Hand-over note: driverless pallet truck, after the visit to the warehouse fitter

The customer equips food and packaging warehouses and wants a driverless low-lift pallet truck to sell under its own service contract: 40 a year. Today people walk every pallet from line to store, and the customer can't staff the late shift. Anyone on foot must be able to take over and drive the truck by hand.

What it must do:
- Carry 1,900 kg, centred 600 mm from the pallet's near end, up to 50 mm off the middle and 600 mm above the forks.
- Take Euro pallets (EN 13698-1) by the short end: openings 100 mm high and 227.5 mm wide, centre block 145 mm. Pallet feet must clear the floor by 90 mm.
- Run at 7 km/h empty and 1 m/s laden. Placing a pallet may be slower.
- Work 7 hours between charges and charge without hands.
- Find its way without floor tracks among goods stacked 1.85 m high.

Where it works: indoors, dry, on level concrete. Parked empty, it fits a bay 2.1 m long. Gates are 1.2 m wide, doors 2.4 m high. The mezzanine lift limits the empty truck to 700 kg.

People: ISO 3691-4 applies. Whoever drives by hand wants protection on both sides, out of the way when the truck drives itself. The customer's fitters have ordinary hand tools and must get at battery, drive and electronics with them.

Money: production cost up to 45,000 euros, and no more than 30,000 euros of tooling for the whole truck.

Our side: a mid-sized vehicle builder's shop with sheet, tube, welding, machining and coating, and the usual suppliers for castings, forgings, gears, mouldings, pressings, extrusions, printed plastics and electronics.

---

**What the load does to the truck**

The payload weighs 18.64 kN. I budget 615 kg for the truck. It may reach about 670 kg, so strength is worked with 6.5 kN of own weight.

A load 50 mm off centre moves 18.64 × 50/350 = 2.7 kN from one load wheel to the other. That gives about 10 kN per wheel centred and 12.7 kN off centre, standing still. The 85 × 110 mm rollers are rated at 1,350 kg, or 13.2 kN, at 5 km/h.

**Fork length against the parking bay**

The pallet sets the section. Forks 180 mm wide leave a 170 mm gap for the 145 mm block, and their tops at 85 mm enter the 100 mm opening.

Length is a real conflict. To bear a pallet's far boards, the tips must stand about 1,150 mm from the heel stops. With drive end and lamps the truck would then be about 2.22 m long, too long for the bay. I stop the forks at 834 mm, which makes 1,906 mm overall.

The pallet then rests only as far as its middle board, 72 mm beyond the load centre. With the load's centre 600 mm up, it rocks at 72/600 = 0.12 g toward the tips. Laden speed changes are therefore held to 0.5 m/s². Travel is 1.2 m/s drive end first, where braking presses the load against the heel, and 0.3 m/s forks first.

**One driven, steered wheel**

Two fixed wheels steered by their speed difference would need two motors and gearboxes, and a hand on a tiller could not turn them directly. One 230 mm wheel under a turntable does both jobs, and the tiller stands on its axis. Two sprung castors steady it.

- Speed: 185 rpm × π × 0.23 m = 134 m/min, or 8 km/h.
- Laden start: 2,515 kg × 0.5 m/s² plus 2% rolling drag is 1.75 kN, or 201 Nm at the wheel. The 4 kW motor gives 200 Nm continuously and 500 Nm at peak.
- Grip: with the forks up, the load wheels stand at 633 mm and the load at 631 mm, so the payload adds almost nothing to the drive wheel. I estimate that 3.8 kN rests there. Starting drive end first shifts 1,257 N × 0.74 m / 1.34 m = 0.7 kN of it to the load wheels, so the tyre needs a friction of 1.75/3.1 = 0.56. Polyurethane can give that only on dry, level concrete, with little to spare.

A vertical motor with bevel gears would fill the steering axis, where the tiller column and leads belong. The motor therefore lies above the wheel, and two gear stages, 85:17 and 59:14, give 21:1 in an oil-tight iron case. A 23 Nm spring-applied brake on the motor makes 4.2 kN at the tyre, more than its grip can pass.

Turning on the spot takes at most 6,500 N × 0.7 × 0.019 m = 86 Nm. The 300 W gearmotor gives 150 Nm through a 17:85 gear pair. A 4.5 kN side force at the floor loads the two kingpin bearings, 60 mm apart, with up to 44 kN. Their 60 × 95 mm size is rated statically at roughly three times that. A torque sensor in the column reads the hand's pull, and the motor follows.

**Lifting heel and tips together**

An actuator in each fork would have to fit under a 79 mm ceiling and be kept in step. I use one hydraulic ram at the heel. Two cranks on a common tube and two upper links keep the fork frame level, and the cranks push rods that swing the wheel arms down. Heel and tips both rise 125 mm, within a millimetre.

Payload and about 315 kg of raised truck weigh 21.7 kN. A 50 mm piston at 160 bar gives 31.4 kN, or 28 kN after seal friction.

The rods work hardest as lifting starts: 9.5 kN × 150/29.7 = 48 kN centred, and 62 kN with the load off centre. A 40 × 25 mm bar buckles at about 140 kN over its 878 mm; one 20 mm high would buckle at 72 kN, too close. The narrowest section, the 19.5 mm thread relief, sees 208 MPa; S355 of that thickness yields at 345 MPa. Pins are 42CrMo4 in PTFE-lined bushes, which need no grease.

**Seeing over the goods and down to ankles**

The navigation lidar must look over 1.85 m. A single mast would stand either in the tiller's swing or over the battery's lid, so two 80 × 40 mm tube legs straddle the drive end and carry it, with its window from 2,094 to 2,150 mm. Stop buttons, lamps and screen sit on the legs and their cross bars.

Two safety scanners at opposite corners would put one out at the drive end's corner, where turns bring the knocks. I use three: one outboard of each guard's front end, and one behind the bumper, looking through a gap between 35 and 68 mm. A fourth, non-safety scanner looks for pallets from above the forks.

Two bent-tube restraints swing back beside the hand driver and fold down against the body. Swung back about level, they would lie only 0.7 to 0.8 m up, at the thighs, and most drivers' hips could be squeezed against a rack. They therefore swing through 105°, to 20° above level. From the shaft at 724 mm each lower tube rises to 724 + 457 × sin 20° = 880 mm, and the upper one stands 77 mm higher. Beside the driver they cover about 0.8 to 1.0 m, with 500 mm between the two sides. A friction clamp on their shaft holds them.

**Battery**

A lead-acid battery with the same usable charge weighs about 210 kg and would take the 615 kg budget to 730 kg. A 95 kg lithium iron phosphate battery stays inside the limit. It holds 24 V × 200 Ah = 4.8 kWh, or 686 W for seven hours. A contact pad on the far side meets the charging station.

**Forty a year, little tooling**

- Chassis and fork frame are mostly laser-cut S355, bent where needed and welded. Pressed shells would need dies.
- Hood, top cover and lid are vacuum-formed ABS. Injection moulds of that size would exceed the tooling limit alone. Forming asks for draft and generous radii.
- Gear case and cover are sand-cast iron; the fork noses are sand-cast steel. Patterns are cheap, and the shapes carry 2° of draft.
- Gears are hobbed, and the drive gears case-hardened. Tiller head, hoop and sensor housing are sintered PA12 and need no tool.
- Motors, brake, power unit, castors, sensors and controllers are bought.

**Leads across two moving joints**

Motor leads run down the hollow kingpin, where 90° of steering each way only twists them. A slip ring for the motor current would cost more and wear. Between the rising electronics box and the chassis, a bowed conduit takes the 125 mm lift.

**Building and servicing**

Chassis, fork frame and portal are welded and coated first. The drive unit is built on the bench and raised into the chassis from below. Castors and ram follow, then the pinned fork frame, battery and electronics, covers and tiller, and the portal last. Lid and top cover come off by M6 screws. So does the near side plate of the electronics box. The hood has M6 screws too, but first the top cover must be off, the restraints raised and the portal's two stays, each on one M10 screw, taken out.

**Check against the brief**

- 1,900 kg at 600 mm: ram and rods bear a load centred there or nearer the heel; the welded forks are to be tested. Missed for pallets loaded toward their far end, which can tip off the forks; this is the price of the 2.1 m bay while the electronics stand between battery and pallet. Before release, enough of them must move elsewhere for 1,150 mm forks to fit the bay; their bending strength, the load wheels, rods and weight then have to be worked out again. The model still has the 834 mm forks.
- Load 50 mm off centre: to be tested. It puts 12.7 kN on a 13.2 kN wheel at rest and about 13.1 kN when starting. Should the weighed truck bring it above 13.2 kN, the rollers need a higher rating.
- Euro pallet entry: met. Feet clear the floor by 210 − 100 = 110 mm.
- Speed: 8 km/h empty and 1.2 m/s laden, by calculation; grip to be tested. If the tyre slips, the laden start must be gentler than 0.5 m/s².
- Seven hours: to be tested. Laden travel takes 0.49 kN × 1.2 m/s = 0.59 kW at the wheel, before losses and electronics, so a shift's average must first be worked out against the battery's 686 W. Charging without hands: the contact pad allows it; docking to be tested.
- Finding its way: the lidar sees over 1.85 m; navigation to be tested.
- Length 1,906 mm with tiller upright and restraints folded, width 1,056 mm over the scanner brackets, height 2,150 mm: met, against 2.1 m, 1.2 m and 2.4 m.
- 700 kg: to be weighed. The budget says 615 kg, but it may reach about 670 kg, which leaves little to spare.
- Driving by hand: tiller, thumb throttles and lift buttons are there; taking over from automatic travel is to be tested.
- Side protection: met for position, not shown for strength. Swung back, the tubes stand beside the hips, about 0.8 to 1.0 m up; for driving by itself, they fold against the body. Pushed sideways 457 mm from the shaft, a 38 × 2.5 mm tube without holes would yield at about 546 Nm / 0.457 m = 1.2 kN; the holes for the pin that holds it to the shaft lower that. The force of a squeeze against a rack must be worked out, and the tube and its pinned joint made stronger if they can't bear it.
- Access with hand tools: met; lifting out the 95 kg battery also needs a hoist.
- ISO 3691-4: to be tested, above all an emergency stop forks first with a tall load.
- Cost and tooling: not costed; both need pricing against the 45,000 and 30,000 euros before release. Laser-cut weldments, formed covers, sand castings and printed housings serve them.

design.py (build123d, millimetres) builds the pieces and their assembly, and ends with product, the parts list, where each made piece names the folder of its shop programs. Part 1 of 7:

FILE: design.py
"""AGV: a driverless low-lift pallet truck for 1,900 kg, with a sensor portal and a tiller for driving by hand."""

import math
import re
from functools import cache

from build123d import *


# ---------------------------------------------------------------- sizes
# x runs toward the fork tips, from the front edge of the orange plates. "Near" is -y, "far" is +y.
SIDES = (-1, 1)
HEIGHT = 2150
HALF_WIDTH = 356
CLEARANCE = 30

# Plan of the drive end: straight sides, two corner arcs and a crown
PLAN_KNEE_X, PLAN_TURN, PLAN_CORNER_R, PLAN_CROWN_R = -780, 51, 200, 430

# Chassis weldment
SKIRT_T, SKIRT_TOP = 6, 262
PLATE_T = 10
DECK_Z, DECK_WELL_D = 240, 400
BULKHEAD_X, BULKHEAD_T, CHASSIS_TOP = -502, 12, 720
BULKHEAD_BACK = BULKHEAD_X - BULKHEAD_T
CHEEK_Y = 215
CHEEK_IN, CHEEK_OUT = CHEEK_Y - PLATE_T / 2, CHEEK_Y + PLATE_T / 2
SHELF_Z, SHELF_T = 530, 15
SHELF_TOP = SHELF_Z + SHELF_T
POST_D, POST_LENGTH = 16, 140
CASTER_X, CASTER_Y, CASTER_HOLES, CASTER_WHEEL_D, CASTER_TRAIL = -660, 274, 76, 75, 25
CASTER_TRAVEL, CASTER_FOOT_Z, CASTER_SPRING = 12, 104, (164, 226)  # upward, so that the drive tyre keeps its grip; the plunger's foot; the spring's two seats
GROMMET_D, CHEEK_GROMMET, BATTERY_GROMMET, DECK_GROMMET_X, SHELF_HOLE = 48, (-610, 573), (302, 620), -560, (-560, 110)

STEER_X, STEER_ANGLE, STEER_RANGE = -710, -60, 90
TURNTABLE_Z, TURNTABLE_T, TURNTABLE_D = 480, 15, 240
RING_Z = TURNTABLE_Z + TURNTABLE_T
STEER_MODULE, RING_TEETH, STEER_PINION_TEETH, RING_WIDTH, RING_PCD = 3, 85, 17, 20, 214
STEER_CENTRES = STEER_MODULE * (RING_TEETH + STEER_PINION_TEETH) / 2
ENCODER_ANGLE = -360 * 11 / RING_TEETH
KINGPIN_PCD, KINGPIN_BORE, HOUSING_PCD = 92, 38, 145
KINGPIN_FLANGE, HOUSING_D, LOWER_BEARING_Z, UPPER_BEARING_Z, BEARING_WIDTH = (120, 12), 115, 510, 570, 23
SLEEVE_Z, SLEEVE_TOP, SLEEVE_D, SLEEVE_SCREW_Z, SLEEVE_HEAD_Z, SLEEVE_HEAD_D, KINGPIN_TOP = 614, 730, 75, 630, 650, 100, 645
SLEEVE_MOUTH, SLEEVE_BACK = (664, 714), 24  # the mouth's floor and roof; how far its back wall stands behind the axis
LEAD_ANGLE, LEAD_Z, LEAD_CLAMP_R, LEAD_RISER_R = 55, 694, 105, 175  # the leads come to the steering axis from this side, at this height
SENSOR_D, SENSOR_HEIGHT, SENSOR_FLANGE, SENSOR_PCD, SENSOR_PILOT_D = 80, 34, 8, 62, 40
COLUMN_Z, COLUMN_TOP, COLUMN_D, COLUMN_WALL = SLEEVE_TOP + SENSOR_HEIGHT, 834, 45, 8
STOP_R, STOP_D, STOP_ANGLE = 85, 30, 110
GEARMOTOR_HOLES, ENCODER_HOLES, UNIT_SPIGOT_D = 68, 60, 60

# Drive unit. Across the wheel's axis: u along the floor, v up; w along the axis, from the wheel's middle.
WHEEL_D, WHEEL_WIDTH, RIM_D, WHEEL_PCD = 230, 75, 190, 84
DRIVE_MODULE, HELIX = 2.5, 12
WHEEL_GEAR_TEETH, LAYSHAFT_TEETH, LAY_GEAR_TEETH, MOTOR_PINION_TEETH, PROFILE_SHIFT = 59, 14, 85, 17, 0.3
LAY_V = DRIVE_MODULE * (WHEEL_GEAR_TEETH + LAYSHAFT_TEETH) / 2
MOTOR_V = LAY_V + DRIVE_MODULE * (LAY_GEAR_TEETH + MOTOR_PINION_TEETH) / 2 / math.cos(math.radians(HELIX))
NOSE_W, WALL_W, FLOOR_W, YOKE_W, CASE_W, STEP_W, JOINT_W, COVER_T = -6, 42, 62, 62, 82, 92, 122, 10
WHEEL_GEAR_W, WHEEL_GEAR_WIDTH, FIRST_STAGE_W, FIRST_STAGE_WIDTH = 65, 26, 96, 20
CASE_DRAFT, CAST_R, BACKLASH = 2, 3, 0.12
YOKE_BOLTS = [(s * u, v) for s in SIDES for u, v in ((84, 205), (40, 268))]
COVER_BOLTS = [(s * u, v) for s in SIDES for u, v in ((58, -74), (100, -3), (125, 91))]
CASE_DOWELS = [(113, 42), (-112, 155)]
DOWEL_D, DOWEL_SLIP_D, DOWEL_POSITION = 8, 8.05, 0.03  # ISO 2338 pins, tight in the case; the cover's reamer; the holes' position zone
COVER_TAP_DEPTH, SPOT_FACE_DEPTH = 20, 1.5
COVER_SEAT_W = JOINT_W + COVER_T - SPOT_FACE_DEPTH
LAY_BEARING_BORE, LAY_BEARING_D, LAY_BEARING_WIDTH, LAY_RACE_D, LAY_RIB = 20, 47, 14, 26.5, (29.7, 2.5)  # NJ 204 E, DIN 5412-1; the rib's diameter and width
LAY_END_PLAY = 0.4
LAY_COVER_DEPTH, LAY_RELIEF = LAY_BEARING_WIDTH + LAY_END_PLAY, (36, 15)  # the bearing's seat in the cover; the room behind each inner ring, across and deep
OIL_PLUGS, BREATHER = [(0, 30), (0, -75)], (0, 252)  # level and drain; over the oil
SPOT_FACES = {32: YOKE_BOLTS, 16: COVER_BOLTS, 22: [*OIL_PLUGS, BREATHER]}
MOTOR_HOLES, MOTOR_FLANGE_T, MOTOR_SPIGOT_D, MOTOR_D, MOTOR_LENGTH, BRAKE_PCD, BRAKE_LENGTH = 152, 12, 62, 190, 175, 112, 40
BRAKE_SEAT_D, BRAKE_HUB, BRAKE_DISC, BRAKE_SPLINE = 20, (-21, -1), (-12.2, -3.2), (1.5, 21)  # hub and disc, from the motor's back; the spline's module and teeth
BRAKE_CLIP_W = BRAKE_HUB[0] - 1.3

# Tiller
TILLER_Z, TILLER_RANGE = 858, 55  # at full lock, hoop and hand stay clear of the portal's legs
HUB_Z, HUB_D, HUB_SCREW_Z, HUB_GROMMET_D = 804, 60, 818, 24
ARM_Z, ARM_TOP, ARM_DEPTH, ARM_WIDTH = 900, 1132, 50, 70
EAR_Y, EAR_T, TILLER_STOP_R = 23.3, 8, 27
STRUT_FOOT_R, STRUT_FOOT_ANGLE, STRUT_TOP = 20, 210, 170
SWITCH_PITCH = 1  # the brake switch is M8 x 1, IEC 60947-5-2
HOOP_Z, HOOP_R, GRIP_Z, GRIP_END = 1215, 170, 1222, 149
HEAD_Z, HEAD_TOP, HEAD_BACK, HEAD_FACE = 1098, 1280, -31, 40
KEY_Z, HORN_Z, ROCKER_Z, HOOP_SCREW_Z = 1117, 1168, 1170, 1078

# Forks
FORK_Y, FORK_WIDTH, FORK_TOP, FORK_T, FORK_BEND_R = 175, 180, 85, 6, 8
FORK_NOSE_X, FORK_TIP_X = 760, 865
HEEL_STOP_Y, HEEL_STOP_Z = 236, (112, 148)  # level with a Euro pallet's boards, EN 13698-1
HEEL_GUSSET_Y, HEEL_GUSSET_TOP = 110, 165
HEEL_GUSSET_END, FORK_TIE_END, WEB_END, TOE = -50, -60, 60, 5  # each runs out along the fork to a slim toe
LOAD_WHEEL_X, LOAD_WHEEL_D, LOAD_WHEEL_WIDTH, FORK_WINDOW = 690, 85, 110, 120
LOAD_BEARING_WIDTH, LOAD_SHIM_T, LOAD_PLAY = 20.6, 2, 2  # the play takes up the arm's weld scatter and coat; shims of 0.5, as many as fit, bring it to 1 or less
TIP_SENSOR_Z, FORK_CABLE_HOLE, FORK_GROMMET_D, FORK_CABLE_Z = 56, (-144, 42), 12, 150  # the sensors' cables cross the gussets at that height
CABLE_TUBE_X, CABLE_TUBE_Y, CABLE_TUBE_D, CABLE_TUBE_WALL = (-60, 730), 108, 8, 2
CABLE_TUBE_Z = FORK_TOP - FORK_T - CABLE_TUBE_D / 2

# Lift linkage in side view (x, z)
LIFT, LINK_RUN, LINK_T = 125, 252, 25
CRANK_SHAFT = (-298, 106)
CRANK_ANCHOR = (CRANK_SHAFT[0] - LINK_RUN, CRANK_SHAFT[1] + LIFT / 2)
CRANK_THROW, CRANK_THROW_ANGLE = 71, -136
LINK_Y, LINK_END, LINK_EYE_D, LINK_SHANK = 196.5, (-464, 584), 40, 30
LINK_ANCHOR = (LINK_END[0] - LINK_RUN, LINK_END[1] + LIFT / 2)
LUG_OFFSET = LINK_T / 2 + 1 + PLATE_T / 2
ARM_PIVOT, ARM_THROW, ARM_THROW_ANGLE = (540, 35), 31.5, 110
ARM_INSIDE, ARM_T, DOUBLER_T, PIVOT_BOSS_D = (LOAD_WHEEL_WIDTH + LOAD_PLAY) / 2 + LOAD_SHIM_T, 12, 12, 40
ARM_PIN_D, ARM_SEAT_D, CLEVIS_PIN_D, CLEVIS_SEAT_D, RAM_PIN_D, RAM_SEAT_D = 25, 28, 30, 34, 25, 28  # ISO 3547 bushes, bore and outside
ROD_WIDTH, ROD_HEIGHT, ROD_EYE_D, ROD_EYE_WIDTH, CLEVIS_LENGTH, ROD_START = 40, 25, 36, 2 * (ARM_INSIDE - LINK_T) - 1, 118, 150
WEB_Y, WEB_T, WEB_PAD_T, CRANK_SHAFT_D, CRANK_SEAT_D, TORQUE_TUBE_D, TORQUE_TUBE_WALL = 215, 20, 15, 45, 50, 57, 5
SHAFT_GROOVE_D, SHAFT_GROOVE_WIDTH, SHAFT_CHAMFER = 39, 10, 1  # the stop screws' tips stand in these grooves of the crank shaft
RAM_X, RAM_FOOT_Z, RAM_LENGTH, RIB_Y = -469, 215, 285, 37
RAM_BASE_TOP, RAM_BARREL_TOP, RAM_PORT_Z, GLAND_THREAD, RELIEF_BAR = 65, 234, 45, 55, 160
PORT_FACE_Y, PORT_FACE_D, PORT_SEAL, PORT_SEAL_GROOVE = -27.5, 22, (11.6, 16.5, 1.5), (11.6, 18.4, 1.2)  # ISO 9974 spot face; the seal and its groove: bore, outside, height
LIFT_SENSOR_X, LIFT_SENSOR_Z = BULKHEAD_X + 6.5, (505, 505 + LIFT)
PIN_LOCK = 15  # a spring pin through each link pin's head keeps it from turning
RAM_PIN_LOCK, RAM_PIN_HEAD = 18.5, (48, 6)  # the ram's pin is held by a screw through its head

# Battery bay
BAY_BACK, BAY_FRONT, BAY_FLOOR_Z, BAY_TOP, BAY_T, HEEL_T = -436, -246, 172, 722, 6, 8
BAY_INSIDE = HALF_WIDTH - BAY_T
PANEL_BACK, APRON_X, APRON_Z = -490, -162, (42, 170)
BATTERY_SIZE, RETAINER_Y, LID_POST = (180, 690, 544), 75, (-456, 130)
BATTERY_X, BATTERY_Z = (BAY_BACK + BAY_T + BAY_FRONT) / 2, BAY_FLOOR_Z + BAY_T
CHARGER, CHARGER_SIZE, CHARGER_BOSS = (-440, 625), (90, 160, 18), (-22, 45)
CHARGER_HOLES = [(-26, -68), (26, 68)]
PLUG_Y, PLUG_LEADS_Y, CHARGE_TERMINAL_Y = 245, 251, 312
STIFFENER_GROMMET_D, STIFFENER_GROMMET_X = 36, -462  # the battery's leads and the charging leads pass here
STIFFENER_GROMMETS = [(STIFFENER_GROMMET_X, y) for y in (PLUG_LEADS_Y, CHARGE_TERMINAL_Y)]

# Electronics box over the fork heel
BOX_BACK, BOX_BOTTOM, BOX_TOP, BOX_R, ORANGE_T = -240, 100, 825, 62, 4
BOX_FACE, BOX_SHEET = -2, 2
PANEL_SCREWS = [(-214, 633), (-214, 284)]
TRAY_SCREWS = [(-102, 687), (-102, 292)]
WRAP_SCREWS = [(-31, 663), (-31, 175)]
SIREN = (-151, 214)
SIREN_SCREWS = [(SIREN[0] - 20, SIREN[1] + s * 25) for s in SIDES]
SPARE_HOLE_D, SPARE_HOLES = 8, [(-27, 289 + 95 * k) for k in range(4)]
VENT_SLOTS = [(-154, 248), (-173, 220), (-157, 192)]
VENT_END = -128
CONDUIT_GLAND, CONDUIT_THREAD, CONDUIT_D, ELBOW_REACH = (-160, 745), 32, 34, 44
BACKREST_Z, BACKREST_HALF, BACKREST_GAP = (150, 700), 345, 30
BACKREST_SCREWS = [(s * y, z) for s in SIDES for y, z in ((305, 200), (305, 660), (86, 185))]
TRAY_X, RAIL_Z, COMPUTER, BOARD = -128, 600, (-160, 400), (170, 400)
BOARD_SIZE, BOARD_HOLES, COMPUTER_HOLES, RAIL_HOLES = (120, 80), (110, 70), (222, 100), (-250, 0, 250)
BOARD_SOCKETS = {"supply": (-38, 32), "CAN": (-18, 32), "lamps": (20, 32), "siren": (-38, -32), "near tip": (-14, -32), "far tip": (12, -32), "fan": (38, -32)}
BOX_RIM_Z, BOX_FLOOR_Z = 150, APRON_Z[1]
BOX_FLOOR_HOLE_X, PALLET_SCANNER_X, TRAY_HOLES = -148, -40, [(30, 505), (270, 505)]

# Covers
COVER_WALL = 3
HOOD_DRAFT, HOOD_LAP, HOOD_SLOT = 1.5, 8, 42
HOOD_ROWS = [(264, -780), (400, -774), (520, -765), (600, -755), (660, -740), (735, -712)]  # z, x of the plan's knee
HOOD_SCREWS = [(-665, 284), (-665, 575)]
COWL_X, COWL_Z, COWL_TILT, COWL_HEIGHT, COWL_HALF, COWL_KNEE, COWL_R = -497, 727, 10, 105, 352, -253, 80
COWL_SCREWS = [(x, s * (CHEEK_OUT + POST_D / 2)) for x in (-60, -190) for s in SIDES]
COWL_SLOT, HATCH_WIDTH, HATCH_SCREWS, FAN_X, FAN_HOLES = 120, 176, [(x, s * 75) for x in (-35, -165) for s in SIDES], -72, 82.5
ISOLATOR, ISOLATOR_HOLE_D = (-245, -165), 50
ISOLATOR_SEAT, ISOLATOR_BRACKET_T = COWL_HEIGHT - COVER_WALL - 4, 4
LID_BACK, LID_Z, LID_R = -488, 724, (45, 92)
RESTRAINT, RESTRAINT_Y, RESTRAINT_D, RESTRAINT_R, RESTRAINT_LEAN, RESTRAINT_RANGE = (-819, 724), 350, 38, 57, 5, 105  # swung back, the tubes rise beside the driver's hips
RESTRAINT_RUNS, RESTRAINT_TWIST, RESTRAINT_RETURN, RESTRAINT_PIN_Y = (400, 150, 55), 44, 55, 274
RESTRAINT_START, RESTRAINT_BRACKETS_Y, CLAMP_Y, CLAMP_HEIGHT, CLAMP_HOLES = 100.5, (-64, 95), -85, 58, 52

# Guards and low scanners
GUARD_X, GUARD_SIZE, GUARD_WALL, GUARD_Z, CAP_T, PAD_T = (-775, -345), 90, 8, 77, 10, 5
BRACKET_T, BRACKET_R, SCANNER_BRACKET_T = 5, 8, 6
GUARD_Y, GUARD_TOP = HALF_WIDTH + PAD_T + GUARD_SIZE / 2, GUARD_Z + GUARD_SIZE / 2
GUARD_SCREW_X, GUARD_GROMMET_X, GUARD_GROMMET_D, GUARD_HOLE_X, GUARD_GLAND_X = (-540, -660), -575, 42, -425, -705
JUNCTION_X, JUNCTION_Y, JUNCTION_TOP, JUNCTION_GLAND_Z = (-492, -350), (374, 440), 392, 310
DUCT, DUCT_SIZE, DUCT_HALF = (-508, 85), 30, 300
SCANNER_X, SCANNER_Y, SCANNER_TOP, SCANNER_SPACER, SCANNER_PCD, SCANNER_SHIELD_R = -234, 476, 125, 20, 44, 52
SCANNER_TURN = 50  # the side scanners stand proud of the guards and look outward, so that their 270 degrees reach from the drive end round to the forks
SCANNER_SOCKET, SCANNER_GROMMET_D = 28, 26  # the socket's depth under the base
BUMPER_X, BUMPER_Y, BUMPER_TOP, SONAR = -976, 176, 188, (130, 110)
BUMPER_FACE = BUMPER_X + 12
# The drive end's scanner stands behind the bumper plate, and looks out through a gap between the sill and the skirt
BUMPER_SCANNER_X, SCAN_GAP, SCAN_GAP_END = BUMPER_FACE + 36, (CLEARANCE + BRACKET_T, 68), 134  # the gap ends at that angle on the skirt's corner arcs
SCANNER_WINDOW, SCANNER_COVER_SCREWS = (80, 181), [(s * 56, z) for s in SIDES for z in (85, 165)]  # the window's width and top

# Portal
LEG_X, LEG_Y, LEG_DEPTH, LEG_WIDTH, LEG_WALL = -590, 395, 80, 40, 4
KNEE_Z, NECK_X, NECK_Y, NECK_Z, PORTAL_TOP = 1205, -888, 260, 1810, 1938
SOCKET_TOP, SLEEVE_BOTTOM, RISER_Z, RISER_PITCH, FIRST_RISER_HOLE = 717, 1011, (560, 1185), 92, 602
FOOT_HOLES, STAY_Z, STAY_D, STAY_BOSS = (136, 28), 678, 38, 35
STOP_BUTTON_RUN, MID_BAR_RUN, STACK_RUN, STACK_D, STACK_BASE, STACK_LENS, STACK_CAP = 55, 218, 249, 70, 95, 45, 28
STACK_LENGTH = STACK_BASE + 3 * STACK_LENS + STACK_CAP
SCREEN_SIZE, SCREEN_TILT, VESA = (380, 235, 45), 10, 75
LIDAR_X, LIDAR_Z, HAT_SCREW_Y = -880, 2000, 80
HAT_HALF, ANTENNA_Z = 58, 33
CROWN_X, CROWN_HALF, CROWN_Z = (-958, -806), 110, (1902, 1986, 2052)
SPOT_Y, SPOT_REACH, SPOT_DIP = -215, (70, 44), 25

EDGE_BREAK = 0.3  # on cut edges that a hand meets, where the piece is too large to tumble
TIGHT = 0.02  # interference of a bearing ring: the middle of N7 in a housing, the top of m5 on a shaft
PITCH = {3: 0.5, 4: 0.7, 5: 0.8, 6: 1, 8: 1.25, 10: 1.5, 12: 1.75, 16: 2}
FREE_HOLE = {3: 3.4, 4: 4.5, 5: 5.5, 6: 6.6, 8: 9, 10: 11, 12: 13.5}
RIVET_HOLE, CLINCH_HOLE = {6: 9, 8: 11}, {5: 6.4, 6: 8.7}
UP, DOWN, FORE, AFT, FAR, NEAR = (0, 0, 1), (0, 0, -1), (1, 0, 0), (-1, 0, 0), (0, 1, 0), (0, -1, 0)
ON, UNDER = (Align.CENTER, Align.CENTER, Align.MIN), (Align.CENTER, Align.CENTER, Align.MAX)


# ---------------------------------------------------------------- sketches and features
def sin(angle):
    return math.sin(math.radians(angle))


def cos(angle):
    return math.cos(math.radians(angle))


def tan(angle):
    return math.tan(math.radians(angle))


def polar(r, angle, about=(0, 0)):
    return about[0] + r * cos(angle), about[1] + r * sin(angle)


def circle_of(d, count, first=0, about=(0, 0)):
    return [polar(d / 2, first + 360 * k / count, about) for k in range(count)]


def corners_of(a, b, about=(0, 0)):
    return [(about[0] + i * a / 2, about[1] + j * b / 2) for i in SIDES for j in SIDES]


def less(point, origin):
    return point[0] - origin[0], point[1] - origin[1]


def at(point, way=UP, x=None):
    """A place at a point, with its z along way."""
    return Location(Plane(point, x_dir=x, z_dir=way))


def side_on(xz, y):
    return xz[0], y, xz[1]


def outline(*corners):
    """A polygon of corners (x, y) or (x, y, radius)."""
    spans = []
    for before, corner, after in zip(corners[-1:] + corners[:-1], corners, corners[1:] + corners[:1]):
        here = Vector(*corner[:2])
        back, on = ((Vector(*other[:2]) - here).normalized() for other in (before, after))
        r, half = corner[2] if len(corner) > 2 else 0, back.get_angle(on) / 2
        spans.append((here + back * r / tan(half), here + (back + on).normalized() * (r / sin(half) - r), here + on * r / tan(half)))
    return closed(spans)


def wrap(*circles):
    """The outline of a band round circles (x, y, radius), given anticlockwise."""
    normals = [math.degrees(math.atan2(b[1] - a[1], b[0] - a[0]) - math.acos((a[2] - b[2]) / math.dist(a[:2], b[:2]))) for a, b in zip(circles, circles[1:] + circles[:1])]
    sweeps = [(normals[k - 1], (normals[k] - normals[k - 1]) % 360) for k in range(len(circles))]
    return closed([[Vector(*polar(c[2], start + f * sweep, c)) for f in (0, 0.5, 1)] for c, (start, sweep) in zip(circles, sweeps)])


def closed(spans):
    """A face of arcs (start, middle, end), joined by straight lines."""
    edges = []
    for span, following in zip(spans, spans[1:] + spans[:1]):
        if (span[0] - span[2]).length > 1e-6:
            edges.append(Edge.make_three_point_arc(*span))
        if (span[2] - following[0]).length > 1e-6:
            edges.append(Edge.make_line(span[2], following[0]))
    face = Face(Wire(edges))
    return face if face.normal_at().Z > 0 else -face


def bent(t, *corners):
    """The section of a bent sheet: one face runs through corners (x, y, inside radius), the metal lies to its left."""
    points = [Vector(*c[:2]) for c in corners]
    lefts = [Vector(0, 0, 1).cross(b - a).normalized() for a, b in zip(points, points[1:])]
    given, other = [], []
    for corner, point, a, b in zip(corners, points, lefts[:1] + lefts, lefts + lefts[-1:]):
        moved = point + (a + b) * t / (1 + a.dot(b))
        radii = (0, 0) if len(corner) == 2 else (corner[2] + t, corner[2]) if a.cross(b).Z > 0 else (corner[2], corner[2] + t)
        given.append((point.X, point.Y, radii[0]))
        other.append((moved.X, moved.Y, radii[1]))
    return outline(*given, *other[::-1])


def plan(front, half, knee, inset=0):
    """Corners of the drive end's plan, from the far front corner round the back."""
    knee, size, half = knee + inset * tan(PLAN_TURN / 2), half / HALF_WIDTH, half - inset
    corner, crown = PLAN_CORNER_R * size - inset, PLAN_CROWN_R * size - inset
    return (front, half), (knee, half, corner), (knee - half / tan(PLAN_TURN), 0, crown), (knee, -half, corner), (front, -half)


def turned(start, outside, inside=(), edge=0.5):
    """The half section of a turned piece: steps (diameter, to z) from z = start, outside and inside, with its edges chamfered."""
    def stairs(steps):
        return [p for (d, z), z0 in zip(steps, [start, *(s[1] for s in steps)]) for p in (Vector(d / 2, z0), Vector(d / 2, z))]
    ring, corners = stairs(outside) + stairs(inside or [(0, outside[-1][1])])[::-1], []
    for before, here, after in zip(ring[-1:] + ring[:-1], ring, ring[1:] + ring[:1]):
        size = min(edge, (before - here).length / 2.5, (after - here).length / 2.5)
        if here.X > 0 and size > 0.15 and (here - before).cross(after - here).Z > 0:
            corners += [here + (other - here).normalized() * size for other in (before, after)]
        else:
            corners.append(here)
    return Plane.XZ * Face(Wire.make_polygon(corners))


def groove(d0, d1, z0, z1):
    revolve(turned(z0, [(d1, z1)], [(d0, z1)], 0), Axis.Z, mode=Mode.SUBTRACT)


def holes(d, points):
    """Round holes in the open sketch."""
    with Locations(*points):
        Circle(d / 2, mode=Mode.SUBTRACT)


def drill(d, depth, places):
    """Holes in the open part, each from its place down that place's z."""
    with Locations(*places):
        Cylinder(d / 2, depth, align=UNDER, mode=Mode.SUBTRACT)


def blind_tap(d, depth, places):
    """Tapped holes with the core drilled three pitches deeper."""
    drill(d, depth, places)
    drill(round(d - PITCH[d], 1), depth + 3 * PITCH[d], places)


def block(x, y, z, mode=Mode.ADD):
    """A box between two values on each axis."""
    with Locations(tuple(sum(span) / 2 for span in (x, y, z))):
        Box(*(abs(span[1] - span[0]) for span in (x, y, z)), mode=mode)


def stud(d, length, places):
    with Locations(*places):
        Cylinder(d / 2, length, align=ON)


def break_edges(part, t, edge, hole=0):
    """Chamfers the outline and cut-outs of the open sheet piece, and its holes of that diameter, on both sides. An edge of 0 leaves it as the laser cuts it."""
    if edge:
        sides = part.faces().filter_by(lambda face: 2 * face.area / face.outer_wire().length > 1.2 * t)
        rims = [rim for face in sides for wire in face.wires() if wire.edges().filter_by(GeomType.LINE) or abs(wire.length - math.pi * hole) < 0.01 for rim in wire.edges()]
        chamfer([rim for rim in rims if rims.count(rim) == 1], edge)


def box_tube(w, h, wall):
    """EN 10219 hollow section, in the open sketch."""
    RectangleRounded(w, h, 2 * wall)
    RectangleRounded(w - 2 * wall, h - 2 * wall, wall, mode=Mode.SUBTRACT)


def spots(points, z=0, way=UP):
    return [at((x, y, z), way) for x, y in points]


def teeth(module, count, shift=0, helix=0):
    """An involute gear's outline at 20 degrees, with a tooth on +x."""
    pitch, pressure = module * count / 2 / cos(helix), math.atan(tan(20) / cos(helix))
    base, tip, root = pitch * math.cos(pressure), pitch + module * (1 + shift), pitch - module * (1.25 - shift)
    def half(r):
        roll = math.acos(min(base / r, 1))
        return math.degrees((math.pi / 2 + 2 * shift * tan(20) - BACKLASH / module) / count + math.tan(pressure) - pressure - math.tan(roll) + roll)
    low = max(base, root + 0.3 * module)
    flank = [(r, half(r)) for r in (low + (tip - low) * f for f in (0, 0.4, 1))]
    foot = (root, min(half(low) + math.degrees(0.12 * module / root), 180 / count * 0.95))
    spans = []
    for k in range(count):
        for way in (-1, 1):
            side = [Vector(*polar(r, 360 * k / count + way * a)) for r, a in (foot, foot, foot, *flank)][::-way]
            spans += [side[:3], side[3:]]
    return closed(spans)


def toothed(module, count, z, width, shift=0, helix=0):
    """The toothed part of a gear, from z upward; a helical tooth lies on +x at mid width."""
    face = Pos(0, 0, z) * teeth(module, count, shift, helix)
    twist = math.degrees(width * sin(helix) / (module * count / 2))
    return Solid.extrude_linear_with_rotation(Rot(0, 0, -twist / 2) * face, (0, 0, z), (0, 0, width), twist) if helix else Solid.extrude(face, (0, 0, width))


def tip_diameter(module, count, shift=0, helix=0):
    return module * (count / cos(helix) + 2 + 2 * shift)


def keyseat(d, width, depth, z, length):
    """DIN 6885 seat on the +x side of a shaft."""
    extrude(Plane.YZ.offset(d / 2 - depth) * wrap((0, z - (length - width) / 2, width / 2), (0, z + (length - width) / 2, width / 2)), depth + 1, dir=FORE, mode=Mode.SUBTRACT)


def keyway(width, to):
    """DIN 6885 way on the +x side of a hub."""
    block((0, to), (-width / 2, width / 2), (-200, 200), Mode.SUBTRACT)


# ---------------------------------------------------------------- standard parts
@cache
def make_standard(name):
    """A screw, nut, pin, clip, bush or shim, from its designation."""
    kind, sizes = STANDARD[name].split()[0], [float(v) for v in re.findall(r"[\d.]+", STANDARD[name].split()[1])]
    d, length = sizes[0], sizes[-1]
    across = {3: 5.5, 4: 7, 5: 8, 6: 10, 8: 13, 10: 16, 12: 18, 22: 32}.get(d)
    with BuildPart() as part:
        if kind in ("ISO4762", "ISO7380", "ISO4017", "ISO7045", "ISO4026"):
            Cylinder(d / 2, length, align=UNDER)
        if kind == "ISO4762":
            revolve(turned(0, [({4: 7, 5: 8.5, 6: 10, 8: 13, 10: 16, 12: 18}[d], d)], edge=0), Axis.Z)
            extrude(Plane.XY.offset(d) * hexagon(0.8 * d), -0.55 * d, mode=Mode.SUBTRACT)
        elif kind in ("ISO7380", "ISO7045"):
            r, high = (2.8, 2.4) if kind == "ISO7045" else ({4: 3.8, 5: 4.75, 6: 5.25, 8: 7, 10: 8.75}[d], 0.55 * d)
            revolve(Plane.XZ * outline((0, 0), (r, 0), (r, 0.2 * high), (0.8 * r, 0.62 * high), (0.42 * r, high), (0, high)), Axis.Z)
            extrude(Plane.XY.offset(high) * hexagon(0.55 * d), -0.6 * high, mode=Mode.SUBTRACT)
        elif kind == "ISO4017":
            extrude(hexagon(across), {8: 5.3, 10: 6.4, 12: 7.5}[d])
        elif kind in ("ISO4032", "DIN439"):
            extrude(hexagon(across), {8: 6.8, 22: 11}[d])
            Cylinder(d / 2, 30, mode=Mode.SUBTRACT)
        elif kind == "ISO2338":
            revolve(turned(0, [(d, length)], edge=d / 10), Axis.Z)
        elif kind == "ISO8752":
            revolve(turned(0, [(d, length)], [(0.6 * d, length)], 0.3), Axis.Z)
        elif kind == "DIN6799":
            revolve(turned(0, [(29, 1.5)], [(d, 1.5)], 0), Axis.Z)
            block((0, 20), (-0.43 * d, 0.43 * d), (0, 1.5), Mode.SUBTRACT)
        elif kind == "DIN471":
            revolve(turned(0, [(d + 4, 1.2)], [(d - 1, 1.2)], 0), Axis.Z)
            block((d / 2, d / 2 + 3.5), (-5, 5), (0, 1.2))
            block((0, d), (-1, 1), (0, 1.2), Mode.SUBTRACT)
            drill(2, 1.2, spots([(d / 2 + 1.5, s * 3) for s in SIDES], 1.2))
        elif kind == "DIN6885":
            extrude(Plane.YZ * wrap((0, (d - length) / 2, d / 2), (0, (length - d) / 2, d / 2)), sizes[1], dir=FORE)
        elif kind in ("DIN988", "SPACER"):
            revolve(turned(0, [(sizes[1], length)], [(d + 0.1, length)], 0.4), Axis.Z)
        elif kind == "ISO3547":  # wrapped bronze bush with a PTFE lining, which needs no grease; a flanged one has its flange below z = 0
            flange = 1.5 if "flanged" in STANDARD[name] else 0
            revolve(turned(-flange, [(sizes[1] + 7, 0)] * bool(flange) + [(sizes[1], length - flange)], [(d + 0.02, length - flange)], 0.3), Axis.Z)
        elif kind == "DIN981":  # slotted lock nut
            wide, high = {17: (28, 5), 25: (38, 7), 60: (80, 11)}[d]
            revolve(turned(0, [(d + 7, 1.5), (wide, high)], [(d, high)], 0), Axis.Z)
            with PolarLocations(wide / 2, 4):
                Box(4, 5, 30, mode=Mode.SUBTRACT)
        elif kind == "ISO7089":
            bore, thick = {6: (6.4, 1.6), 10: (10.5, 2), 12: (13, 2.5)}[d]
            revolve(turned(0, [(2 * d, thick)], [(bore, thick)], 0), Axis.Z)
        elif kind == "CLINCH":
            wide, high = {5: (8.7, 2), 6: (11, 4)}[d]
            revolve(turned(-0.9, [(CLINCH_HOLE[d], 0), (wide, high)], [(d, high)], 0), Axis.Z)
        elif kind == "STANDOFF":
            revolve(turned(0, [(4.2, length)], [(d, length)], 0), Axis.Z)
    return part.part


def hexagon(across):
    return outline(*circle_of(across / cos(30), 6))


@cache
def make_ring(bore, outside, width, outer):
    """The inner or the outer ring of a rolling bearing, standing on z = 0."""
    split_d = bore + 0.32 * (outside - bore)
    with BuildPart() as part:
        revolve(turned(0, [(outside if outer else split_d, width)], [(split_d + 0.6 if outer else bore, width)], 0.5), Axis.Z)
    return part.part


@cache
def make_sleeve(bore, outside, width):
    """A seal, wear strip or thrust washer."""
    with BuildPart() as part:
        revolve(turned(0, [(outside, width)], [(bore, width)], 0.3), Axis.Z)
    return part.part


@cache
def make_grommet(d, wall, plug=False):
    """Sits in a hole through a wall that stands on z = 0; a plug is closed."""
    with BuildPart() as part:
        revolve(turned(-2, [(d + 2, 0), (d, wall), (d + 6, wall + 2)], [(d - 6, wall), (0, wall + 2)] if plug else [(d - 6, wall + 2)], 0), Axis.Z)
    return part.part


@cache
def make_rivet_nut(d):
    with BuildPart() as part:
        revolve(turned(-2 * d, [(RIVET_HOLE[d], 0)], [(d, -4), (d + 0.4, 0)], 0), Axis.Z)
    return part.part


@cache
def make_barrel_sensor(d, length):
    """A threaded sensor, with its face at z = 0."""
    with BuildPart() as part:
        revolve(turned(-length, [(d, 0)]), Axis.Z)
    return part.part


@cache
def make_sensor_nut(d):
    with BuildPart() as part:
        extrude(hexagon({8: 13, 12: 17, 18: 24, 32: 36}[d]), 4)
        drill(d, 4, [Pos(0, 0, 4)])
    return part.part


# ---------------------------------------------------------------- chassis
STEER_AXIS = (STEER_X, 0)
GEARMOTOR = polar(STEER_CENTRES, 0, STEER_AXIS)
ENCODER = polar(STEER_CENTRES, ENCODER_ANGLE, STEER_AXIS)
STOPS = [polar(STOP_R, 180 + s * STOP_ANGLE, STEER_AXIS) for s in SIDES]
CASTER_SCREWS = [p for s in SIDES for p in corners_of(CASTER_HOLES, CASTER_HOLES, (CASTER_X, s * CASTER_Y))]
PUMP_X, PUMP_Y, PUMP_Z = -585, -283, 412
PUMP_SCREWS = [(PUMP_X + s * 35, PUMP_Z) for s in SIDES]
HEAT_PLATE, HEAT_PLATE_SIZE = (-637, 422), (220, 250)
HEAT_PLATE_SCREWS = [(-95, 100), (100, 53), (-95, -113), (-14, 54)]
CONTROL_GEAR = {  # on the heat plate: centre, body, hole pitches
    "Traction controller": ((35, -35), (140, 130, 70), (120, 150)),
    "Steering drive": ((-72, -30), (60, 110, 40), (0, 126)),
    "Line contactor": ((78, 92), (48, 36, 62), (0, 52)),
    "Pump contactor": ((20, 92), (48, 36, 62), (0, 52)),
    "Main fuse": ((-45, 92), (40, 36, 40), (0, 52)),
}


def skirt_x(y):
    """The outside of the skirt's crown."""
    centre = PLAN_KNEE_X - HALF_WIDTH / tan(PLAN_TURN) + PLAN_CROWN_R / sin(PLAN_TURN)
    return centre - math.sqrt(PLAN_CROWN_R ** 2 - y ** 2)


def scan_gap():
    """In plan, what is cut from the skirt's foot for the scanner's beam; its ends are square to the plate."""
    centre = (PLAN_KNEE_X + PLAN_CORNER_R * tan(PLAN_TURN / 2), HALF_WIDTH - PLAN_CORNER_R)
    half = [centre, polar(3 * PLAN_CORNER_R, SCAN_GAP_END, centre)]
    return outline(*half, *[(x, -y) for x, y in half[::-1]])


SOCKET_Z, BRACKET_SCREWS = SCANNER_TOP - SCANNER_SOCKET, [(s * 27, GUARD_Z) for s in SIDES]
SKIRT_LEADS = [at((skirt_x(y), y, z), (skirt_x(y) - skirt_x(0) - PLAN_CROWN_R, y, 0)) for y, z in ((-SONAR[0], SONAR[1]), SONAR)]


def gear_holes(name):
    centre, _, pitches = CONTROL_GEAR[name]
    return sorted(set(corners_of(*pitches, centre)))


@cache
def make_skirt(edge=EDGE_BREAK):
    """The rolled bumper plate round the drive end; origin on the floor at x = 0."""
    corners = [(*c[:2], *(r - SKIRT_T for r in c[2:])) for c in plan(BULKHEAD_X, HALF_WIDTH, PLAN_KNEE_X)]
    with BuildPart() as part:
        extrude(Plane.XY.offset(CLEARANCE) * bent(SKIRT_T, *corners), SKIRT_TOP - CLEARANCE)
        for s in SIDES:
            drill(FREE_HOLE[8], SKIRT_T, [at((x, s * HALF_WIDTH, GUARD_Z + dz), (0, s, 0)) for x in GUARD_SCREW_X for dz in (-20, 20)])
            drill(GUARD_GROMMET_D, SKIRT_T, [at((GUARD_GROMMET_X, s * HALF_WIDTH, GUARD_Z), (0, s, 0))])
        drill(SCANNER_GROMMET_D, SKIRT_T + 1, SKIRT_LEADS)
        extrude(scan_gap(), SCAN_GAP[1], mode=Mode.SUBTRACT)
        centre = (skirt_x(0) + PLAN_CROWN_R, 0)
        extrude(outline(centre, *[polar(2 * PLAN_CROWN_R, 180 + s * 6, centre) for s in SIDES]), SCANNER_WINDOW[1], mode=Mode.SUBTRACT)
        break_edges(part, SKIRT_T, edge)
    return part.part


@cache
def make_deck():
    """Carries the casters."""
    with BuildPart() as part:
        with BuildSketch():
            add(outline(*plan(BULKHEAD_BACK, HALF_WIDTH, PLAN_KNEE_X, SKIRT_T)))
            holes(DECK_WELL_D, [STEER_AXIS])
            with Locations((BULKHEAD_BACK, 0)):
                Rectangle(60, 220, mode=Mode.SUBTRACT)
            holes(10, CASTER_SCREWS)
            holes(GROMMET_D, [(DECK_GROMMET_X, CASTER_Y)])
        extrude(amount=PLATE_T)
    return part.part


@cache
def make_bulkhead():
    """The chassis' front wall, slotted for the cranks and the upper links; origin on its back face."""
    crank, link = [(y - LINK_T / 2 - 1, y + LINK_T / 2 + 1) for y in (FORK_Y, LINK_Y)]
    half = [(crank[0], 100), (crank[0], 218, 4), (crank[1], 218, 4), (crank[1], 100), (BAY_INSIDE, 100), (BAY_INSIDE, SKIRT_TOP), (BAY_INSIDE - 12, CHASSIS_TOP, 10),
            (link[1], CHASSIS_TOP), (link[1], 562, 4), (link[0], 562, 4), (link[0], CHASSIS_TOP)]
    with BuildPart() as part:
        with BuildSketch(Plane.YZ):
            add(outline(*half, *[(-c[0], *c[1:]) for c in half[::-1]]))
            holes(GROMMET_D, [BATTERY_GROMMET, (PUMP_Y, PUMP_Z)])
            holes(12, [(RIB_Y, z) for z in LIFT_SENSOR_Z])
        extrude(amount=BULKHEAD_T)
    return part.part


@cache
def make_cheek(s):
    """A side of the steering tower: the near one carries the pump, the far one the heat plate.."""
    with BuildPart() as part:
        with BuildSketch(Plane.XZ):
            add(outline((BULKHEAD_BACK, DECK_Z + PLATE_T), (BULKHEAD_BACK, CHASSIS_TOP), (-750, CHASSIS_TOP, 20), (-835, 560, 40), (-835, DECK_Z + PLATE_T)))
            holes(20, [LINK_ANCHOR])
            holes(4, [polar(PIN_LOCK, -90, LINK_ANCHOR)])
            holes(POST_D + 0.4, [(x, z - (hood_half(z) - CHEEK_Y) * tan(HOOD_DRAFT)) for x, z in HOOD_SCREWS])
            if s < 0:
                holes(FREE_HOLE[10], PUMP_SCREWS)
            else:
                holes(GROMMET_D, [CHEEK_GROMMET])
                holes(6, [(HEAT_PLATE[0] + x, HEAT_PLATE[1] + z) for x, z in HEAT_PLATE_SCREWS])
                holes(5, [(CHEEK_TERMINALS[0] + v, CHEEK_TERMINALS[1]) for _, v in wall_holes("Terminal block")])
        extrude(amount=PLATE_T / 2, both=True)
    return part.part


def make_near_cheek():
    return make_cheek(-1)


def make_far_cheek():
    return make_cheek(1)


@cache
def make_steering_shelf():
    """Carries the kingpin housing, the steering motor and the encoder.."""
    with BuildPart() as part:
        with BuildSketch():
            add(outline((BULKHEAD_BACK, -CHEEK_IN), (BULKHEAD_BACK, CHEEK_IN), (-856, CHEEK_IN, 30), (-856, -CHEEK_IN, 30)))
            holes(HOUSING_D, [STEER_AXIS])
            holes(FREE_HOLE[10], circle_of(HOUSING_PCD, 6, 30, STEER_AXIS))
            holes(UNIT_SPIGOT_D, [GEARMOTOR, ENCODER])
            holes(6, corners_of(GEARMOTOR_HOLES, GEARMOTOR_HOLES, GEARMOTOR))
            holes(5, corners_of(ENCODER_HOLES, ENCODER_HOLES, ENCODER))
            holes(24, [SHELF_HOLE])
        extrude(amount=SHELF_T)
    return part.part


@cache
def make_crank_lug():
    """Origin at the pin.."""
    front, top = less((BULKHEAD_BACK, DECK_Z), CRANK_ANCHOR)
    with BuildPart() as part:
        with BuildSketch(Plane.XZ):
            add(wrap((0, 0, 28), (front, -55, 0), (front, top, 0), (-24, top, 0)))
            holes(20, [(0, 0)])
            holes(4, [(0, PIN_LOCK)])
        extrude(amount=PLATE_T / 2, both=True)
    return part.part


@cache
def make_ram_lug():
    """Origin at the pin.."""
    with BuildPart() as part:
        with BuildSketch(Plane.XZ):
            add(wrap((0, 0, 22), (BULKHEAD_X - RAM_X, 24, 0), (BULKHEAD_X - RAM_X, -105, 0), (BULKHEAD_X - RAM_X + 12, -105, 0)))
            holes(20, [(0, 0)])
            holes(4, [(0, PIN_LOCK)])
        extrude(amount=PLATE_T / 2, both=True)
    return part.part


@cache
def make_link_stand():
    """Stands on the shelf, beside the cheek."""
    foot = SHELF_TOP - LINK_ANCHOR[1]
    with BuildPart() as part:
        with BuildSketch(Plane.XZ):
            add(wrap((0, 0, 24), (-45, foot, 0), (45, foot, 0)))
            holes(20, [(0, 0)])
        extrude(amount=PLATE_T / 2, both=True)
    return part.part


@cache
def make_restraint_bracket():
    """The cross shaft's stop pin swings in the notch."""
    foot, edge = SHELF_TOP - RESTRAINT[1], 4
    first, last = [[(x + way * edge * sin(a), z - way * edge * cos(a)) for x, z in (polar(10, a), polar(22, a))] for a, way in ((90 - RESTRAINT_RANGE, 1), (90, -1))]
    with BuildPart() as part:
        with BuildSketch(Plane.XZ):
            add(wrap((0, 0, 32), (-30, foot, 0), (30, foot, 0)))
            holes(32.3, [(0, 0)])
            add(closed([[Vector(*first[0])] * 3, [Vector(*p) for p in (first[1], polar(math.hypot(22, edge), 50), last[1])], [Vector(*last[0])] * 3]), mode=Mode.SUBTRACT)
        extrude(amount=PLATE_T / 2, both=True)
    return part.part


@cache
def make_stand(z):
    """Stands on the shelf and carries a tube clamp at the height z."""
    with BuildPart() as part:
        with BuildSketch(Plane.YZ):
            add(outline((-16, SHELF_TOP - z), (16, SHELF_TOP - z), (16, 36, 4), (-16, 36, 4)))
            holes(6, [(0, s * CLAMP_HOLES / 2) for s in SIDES])
        extrude(amount=PLATE_T)
    return part.part


def make_clamp_stand():
    return make_stand(RESTRAINT[1])


def make_lead_stand():
    return make_stand(LEAD_Z)


@cache
def make_stay_boss():
    """Welded on a cheek, for the leg's stay.."""
    with BuildPart() as part:
        revolve(turned(0, [(STAY_D, STAY_BOSS)], [(10, STAY_BOSS)], 0), Axis.Z)
    return part.part


@cache
def make_steering_stop():
    with BuildPart() as part:
        Cylinder(STOP_D / 2, SLEEVE_SCREW_Z + 10 - SHELF_TOP, align=ON)
    return part.part


@cache
def make_cover_post():
    """A cover is screwed to its top end, at z = 0.."""
    with BuildPart() as part:
        Cylinder(POST_D / 2, POST_LENGTH, align=UNDER)
        blind_tap(6, 14, [Pos()])
    return part.part


@cache
def make_bumper_lug():
    front, (sill, gap) = skirt_x(BUMPER_Y - PLATE_T / 2), SCAN_GAP
    with BuildPart() as part:
        with BuildSketch(Plane.XZ):
            add(outline((front, gap), (front, BUMPER_TOP), (BUMPER_X + 22, BUMPER_TOP), (BUMPER_X, BUMPER_TOP - 22, 30), (BUMPER_X, sill), (BUMPER_FACE, sill), (BUMPER_FACE, gap, 5)))
        extrude(amount=PLATE_T / 2, both=True)
    return part.part


@cache
def make_bumper_plate(edge=EDGE_BREAK):
    """Holds the drive end's safety scanner and the two ultrasonic sensors."""
    (wide, top), low, end = SCANNER_WINDOW, SCAN_GAP[1], BUMPER_Y - PLATE_T / 2
    half = [(wide / 2, top, 4), (wide / 2, low), (end, low), (end, BUMPER_TOP)]
    with BuildPart() as part:
        with BuildSketch(Plane.YZ):
            add(outline(*half, *[(-c[0], *c[1:]) for c in half[::-1]]))
            holes(18, [(s * SONAR[0], SONAR[1]) for s in SIDES])
            holes(6, SCANNER_COVER_SCREWS)
        extrude(amount=SKIRT_T)
        break_edges(part, SKIRT_T, edge)
    return part.part


@cache
def make_bumper_sill(edge=EDGE_BREAK):
    """Closes the skirt under the scanner's gap: it keeps shoes from the wheel and shields the optics.."""
    half = BUMPER_Y + PLATE_T
    with BuildPart() as part:
        with BuildSketch():
            add(outline(*plan(BULKHEAD_X, HALF_WIDTH, PLAN_KNEE_X)))
            add(scan_gap(), mode=Mode.INTERSECT)
            add(outline(*plan(BULKHEAD_X, HALF_WIDTH, PLAN_KNEE_X, SKIRT_T)))
            add(outline((BUMPER_X, -half, 4), (STEER_X, -half), (STEER_X, half), (BUMPER_X, half, 4)))
            add(outline(*plan(0, HALF_WIDTH, PLAN_KNEE_X, 48)), mode=Mode.SUBTRACT)
            with Locations((0, 0)):
                Rectangle(-2 * PLAN_KNEE_X, 2 * HALF_WIDTH, mode=Mode.SUBTRACT)
        extrude(amount=BRACKET_T)
        break_edges(part, BRACKET_T, edge)
    return part.part


@cache
def make_bumper_step(edge=EDGE_BREAK):
    half = BUMPER_Y + PLATE_T / 2
    with BuildPart() as part:
        with BuildSketch():
            add(outline((BUMPER_X - 12, -half, 6), (skirt_x(half), -half), (skirt_x(half), half), (BUMPER_X - 12, half, 6)))
            holes(2 * PLAN_CROWN_R, [(skirt_x(0) + PLAN_CROWN_R, 0)])
        extrude(amount=4)
        break_edges(part, 4, edge)
    return part.part


@cache
def make_cable_duct():
    """Takes the near side's leads across under the bulkhead, clear of drive unit and cranks.."""
    with BuildPart() as part:
        with BuildSketch(Plane.XZ):
            box_tube(DUCT_SIZE, DUCT_SIZE, 2)
        extrude(amount=DUCT_HALF, both=True)
    return part.part


@cache
def make_caster_mount():
    """Bought sprung stabiliser caster: plate and spring housing; origin on the floor."""
    low, high = CASTER_SPRING
    with BuildPart() as part:
        with BuildSketch(Plane.XY.offset(DECK_Z - 10)):
            RectangleRounded(100, 100, 10)
            holes(FREE_HOLE[10], corners_of(CASTER_HOLES, CASTER_HOLES))
        extrude(amount=10)
        revolve(turned(CASTER_FOOT_Z + 6 + CASTER_TRAVEL, [(64, DECK_Z - 10)], [(36.1, low - 10), (50, high), (0, DECK_Z - 10)], 0), Axis.Z)
    return part.part


@cache
def make_caster_plunger():
    """Carries the swivel; its foot and its collar end the spring's travel."""
    low = CASTER_SPRING[0]
    with BuildPart() as part:
        revolve(turned(CASTER_FOOT_Z, [(60, CASTER_FOOT_Z + 6), (36, low - 10), (49.8, low)], [(20.1, low - 14), (0, low)], 0), Axis.Z)
    return part.part


@cache
def make_caster_fork():
    with BuildPart() as part:
        extrude(Plane.XZ * wrap((-CASTER_TRAIL, CASTER_WHEEL_D / 2, 16), (30, 90, 0), (30, 103.8, 0), (-34, 103.8, 0)), 24, both=True)
        block((-80, 80), (-18, 18), (0, 90), Mode.SUBTRACT)
        stud(20, 45, [Pos(0, 0, 103)])
        stud(12, 48, [at((-CASTER_TRAIL, -24, CASTER_WHEEL_D / 2), FAR)])
    return part.part


@cache
def make_caster_wheel():
    with BuildPart() as part:
        revolve(turned(-17.5, [(CASTER_WHEEL_D, 17.5)], [(12.1, 17.5)], 2), Axis.Z)
    return part.part


@cache
def make_heat_plate():
    """Spreads the controllers' heat into the far cheek.."""
    with BuildPart() as part:
        with BuildSketch():
            RectangleRounded(*HEAT_PLATE_SIZE, 6)
            holes(FREE_HOLE[6], HEAT_PLATE_SCREWS)
            holes(6, [p for name in CONTROL_GEAR for p in gear_holes(name)])
        extrude(amount=-PLATE_T)
    return part.part

@cache
def make_control_gear(name):
    """A bought controller, contactor or fuse holder on its foot, with its terminal studs.."""
    centre, (wide, high, deep), pitches = CONTROL_GEAR[name]
    with BuildPart() as part:
        with BuildSketch():
            RectangleRounded(wide, pitches[1] + 12, 4)
            holes(FREE_HOLE[6], [less(p, centre) for p in gear_holes(name)])
        extrude(amount=-7)
        with BuildSketch():
            RectangleRounded(wide, high, 5)
        extrude(amount=-deep)
        count = 5 if name == "Traction controller" else 2
        stud(10, 10, spots([((k - (count - 1) / 2) * 24, 0) for k in range(count)], -deep - 10))
    return part.part


@cache
def make_power_unit():
    """Bought: motor, valve block with pump, check, relief and lowering valves, and tank.."""
    with BuildPart() as part:
        block((-52, 52), (-52, -CHEEK_OUT - PUMP_Y), (-30, 30))
        stud(30, 42, [at((-52, 10, 0), AFT)])
        stud(20, 14, [at((52, 0, 0), FORE)])
        revolve(turned(30, [(115, 190), (100, 205)], edge=3), Axis.Z)
        stud(10, 16, spots([(-20, 0), (20, 0)], 205))
        revolve(turned(-140, [(110, -30)], edge=8), Axis.Z)
        stud(26, 34, [at((-45, -20, -62), (-1, 0, 1))])
        drill(10, 20, PUMP_TAPS)
    return part.part


PUMP_TAPS = [at((x - PUMP_X, -CHEEK_OUT - PUMP_Y, 0), FAR) for x, _ in PUMP_SCREWS]


# ---------------------------------------------------------------- guards and low scanners
FOOT_SCREWS = corners_of(*FOOT_HOLES)
SCANNER_SCREWS = circle_of(SCANNER_PCD, 3, 60)
SCANNER_TAPS = spots(SCANNER_SCREWS)
SCANNER_STUB, BASE_STUB = at((-34, 0, -SCANNER_SOCKET), AFT), Pos()  # the socket lies at the back, or on the base
GUARD_NOSE = GUARD_X[1] + CAP_T


@cache
def make_guard(s):
    """A side guard; origin on its axis at x = 0."""
    top = GUARD_SIZE / 2
    with BuildPart() as part:
        with BuildSketch(Plane.YZ.offset(GUARD_X[0])):
            box_tube(GUARD_SIZE, GUARD_SIZE, GUARD_WALL)
        extrude(amount=GUARD_X[1] - GUARD_X[0])
        drill(8, GUARD_WALL, [at((x, -s * top, dz), (0, -s, 0)) for x in GUARD_SCREW_X for dz in (-20, 20)])
        drill(GUARD_GROMMET_D, GUARD_WALL, [at((GUARD_GROMMET_X, -s * top, 0), (0, -s, 0))])
        drill(8, GUARD_WALL, [Pos(LEG_X + x, s * (LEG_Y - GUARD_Y) + y, top) for x, y in FOOT_SCREWS])
        drill(25, GUARD_WALL, [Pos(LEG_X + x, s * (LEG_Y - GUARD_Y), top) for x in (-16, 16)])
        if s > 0:
            drill(25, GUARD_WALL, [Pos(GUARD_GLAND_X, 0, top)])
            drill(GROMMET_D, GUARD_WALL, [Pos(GUARD_HOLE_X, 0, top)])
    return part.part


def make_near_guard():
    return make_guard(-1)


def make_far_guard():
    return make_guard(1)


@cache
def make_guard_pad():
    """Holds a guard off the skirt, clear of the rising fork frame."""
    with BuildPart() as part:
        with BuildSketch(Plane.XZ):
            with Locations((sum(GUARD_SCREW_X) / 2 - GUARD_GROMMET_X, 0)):
                RectangleRounded(160, GUARD_SIZE - 4 * GUARD_WALL, 4)
            holes(GUARD_GROMMET_D, [(0, 0)])
            holes(FREE_HOLE[8], [(x - GUARD_GROMMET_X, dz) for x in GUARD_SCREW_X for dz in (-20, 20)])
        extrude(amount=PAD_T / 2, both=True)
    return part.part


@cache
def make_guard_cap(front=False):
    with BuildPart() as part:
        with BuildSketch(Plane.YZ):
            RectangleRounded(GUARD_SIZE - 2, GUARD_SIZE - 2, 2 * GUARD_WALL - 1)
            if front:
                holes(8, [(y, z - GUARD_Z) for y, z in BRACKET_SCREWS])
                holes(SCANNER_GROMMET_D + 4, [(0, SOCKET_Z - GUARD_Z)])
        extrude(amount=CAP_T)
    return part.part


def make_guard_nose():
    return make_guard_cap(True)


@cache
def make_scanner_bracket(s):
    """The scanner hangs from its upper leg, outboard of the guard; that leg and the shield stand beyond it and take the knocks. Origin on the floor, on its back."""
    t, top, reach = SCANNER_BRACKET_T, SCANNER_TOP + SCANNER_SPACER + SCANNER_BRACKET_T, SCANNER_X - GUARD_NOSE + SCANNER_SHIELD_R + 1
    with BuildPart() as part:
        extrude(Plane.XZ * bent(t, (reach, top), (0, top, BRACKET_R), (0, CLEARANCE + BRACKET_T)), reach, both=True)
        extrude(bracket_plan(s), top, dir=UP, mode=Mode.INTERSECT)
        drill(FREE_HOLE[5], t, within([on_bracket(s) * Pos(0, 0, SCANNER_SPACER + t)], SCANNER_TAPS))
        drill(FREE_HOLE[8], t, [at((t, y, z), FORE) for y, z in BRACKET_SCREWS])
        drill(SCANNER_GROMMET_D, t, [at((t, 0, SOCKET_Z), FORE)])
    return part.part


def make_near_scanner_bracket():
    return make_scanner_bracket(-1)


def make_far_scanner_bracket():
    return make_scanner_bracket(1)


@cache
def make_scanner_shield():
    """Welded under a scanner's bracket, and turned over for the near side; origin in its middle plane, at its root."""
    with BuildPart() as part:
        extrude(bracket_plan(1), BRACKET_T / 2, both=True)
    return part.part


def bracket_plan(s):
    """A scanner's bracket from above."""
    half, root = 39, 30
    with BuildSketch(mode=Mode.PRIVATE) as sketch:
        Rectangle(root, 2 * half, align=(Align.MIN, Align.CENTER))
        add(wrap((root, half, 0), (root, -half, 0), (SCANNER_X - GUARD_NOSE, s * (SCANNER_Y - GUARD_Y), SCANNER_SHIELD_R)))
    return sketch.sketch


def on_bracket(s):
    """A side scanner's place on its bracket."""
    return Pos(SCANNER_X - GUARD_NOSE, s * (SCANNER_Y - GUARD_Y), SCANNER_TOP) * Rot(0, 0, s * SCANNER_TURN)


@cache
def make_scanner_cover():
    """Closes the bumper plate's window, and draws out with the scanner."""
    low, high = SCAN_GAP[1], SCANNER_WINDOW[1] + 4
    with BuildPart() as part:
        with BuildSketch(Plane.YZ):
            with Locations((0, (low + high) / 2)):
                RectangleRounded(140, high - low, 6)
            holes(FREE_HOLE[6], SCANNER_COVER_SCREWS)
        extrude(amount=-BRACKET_T)
    return part.part
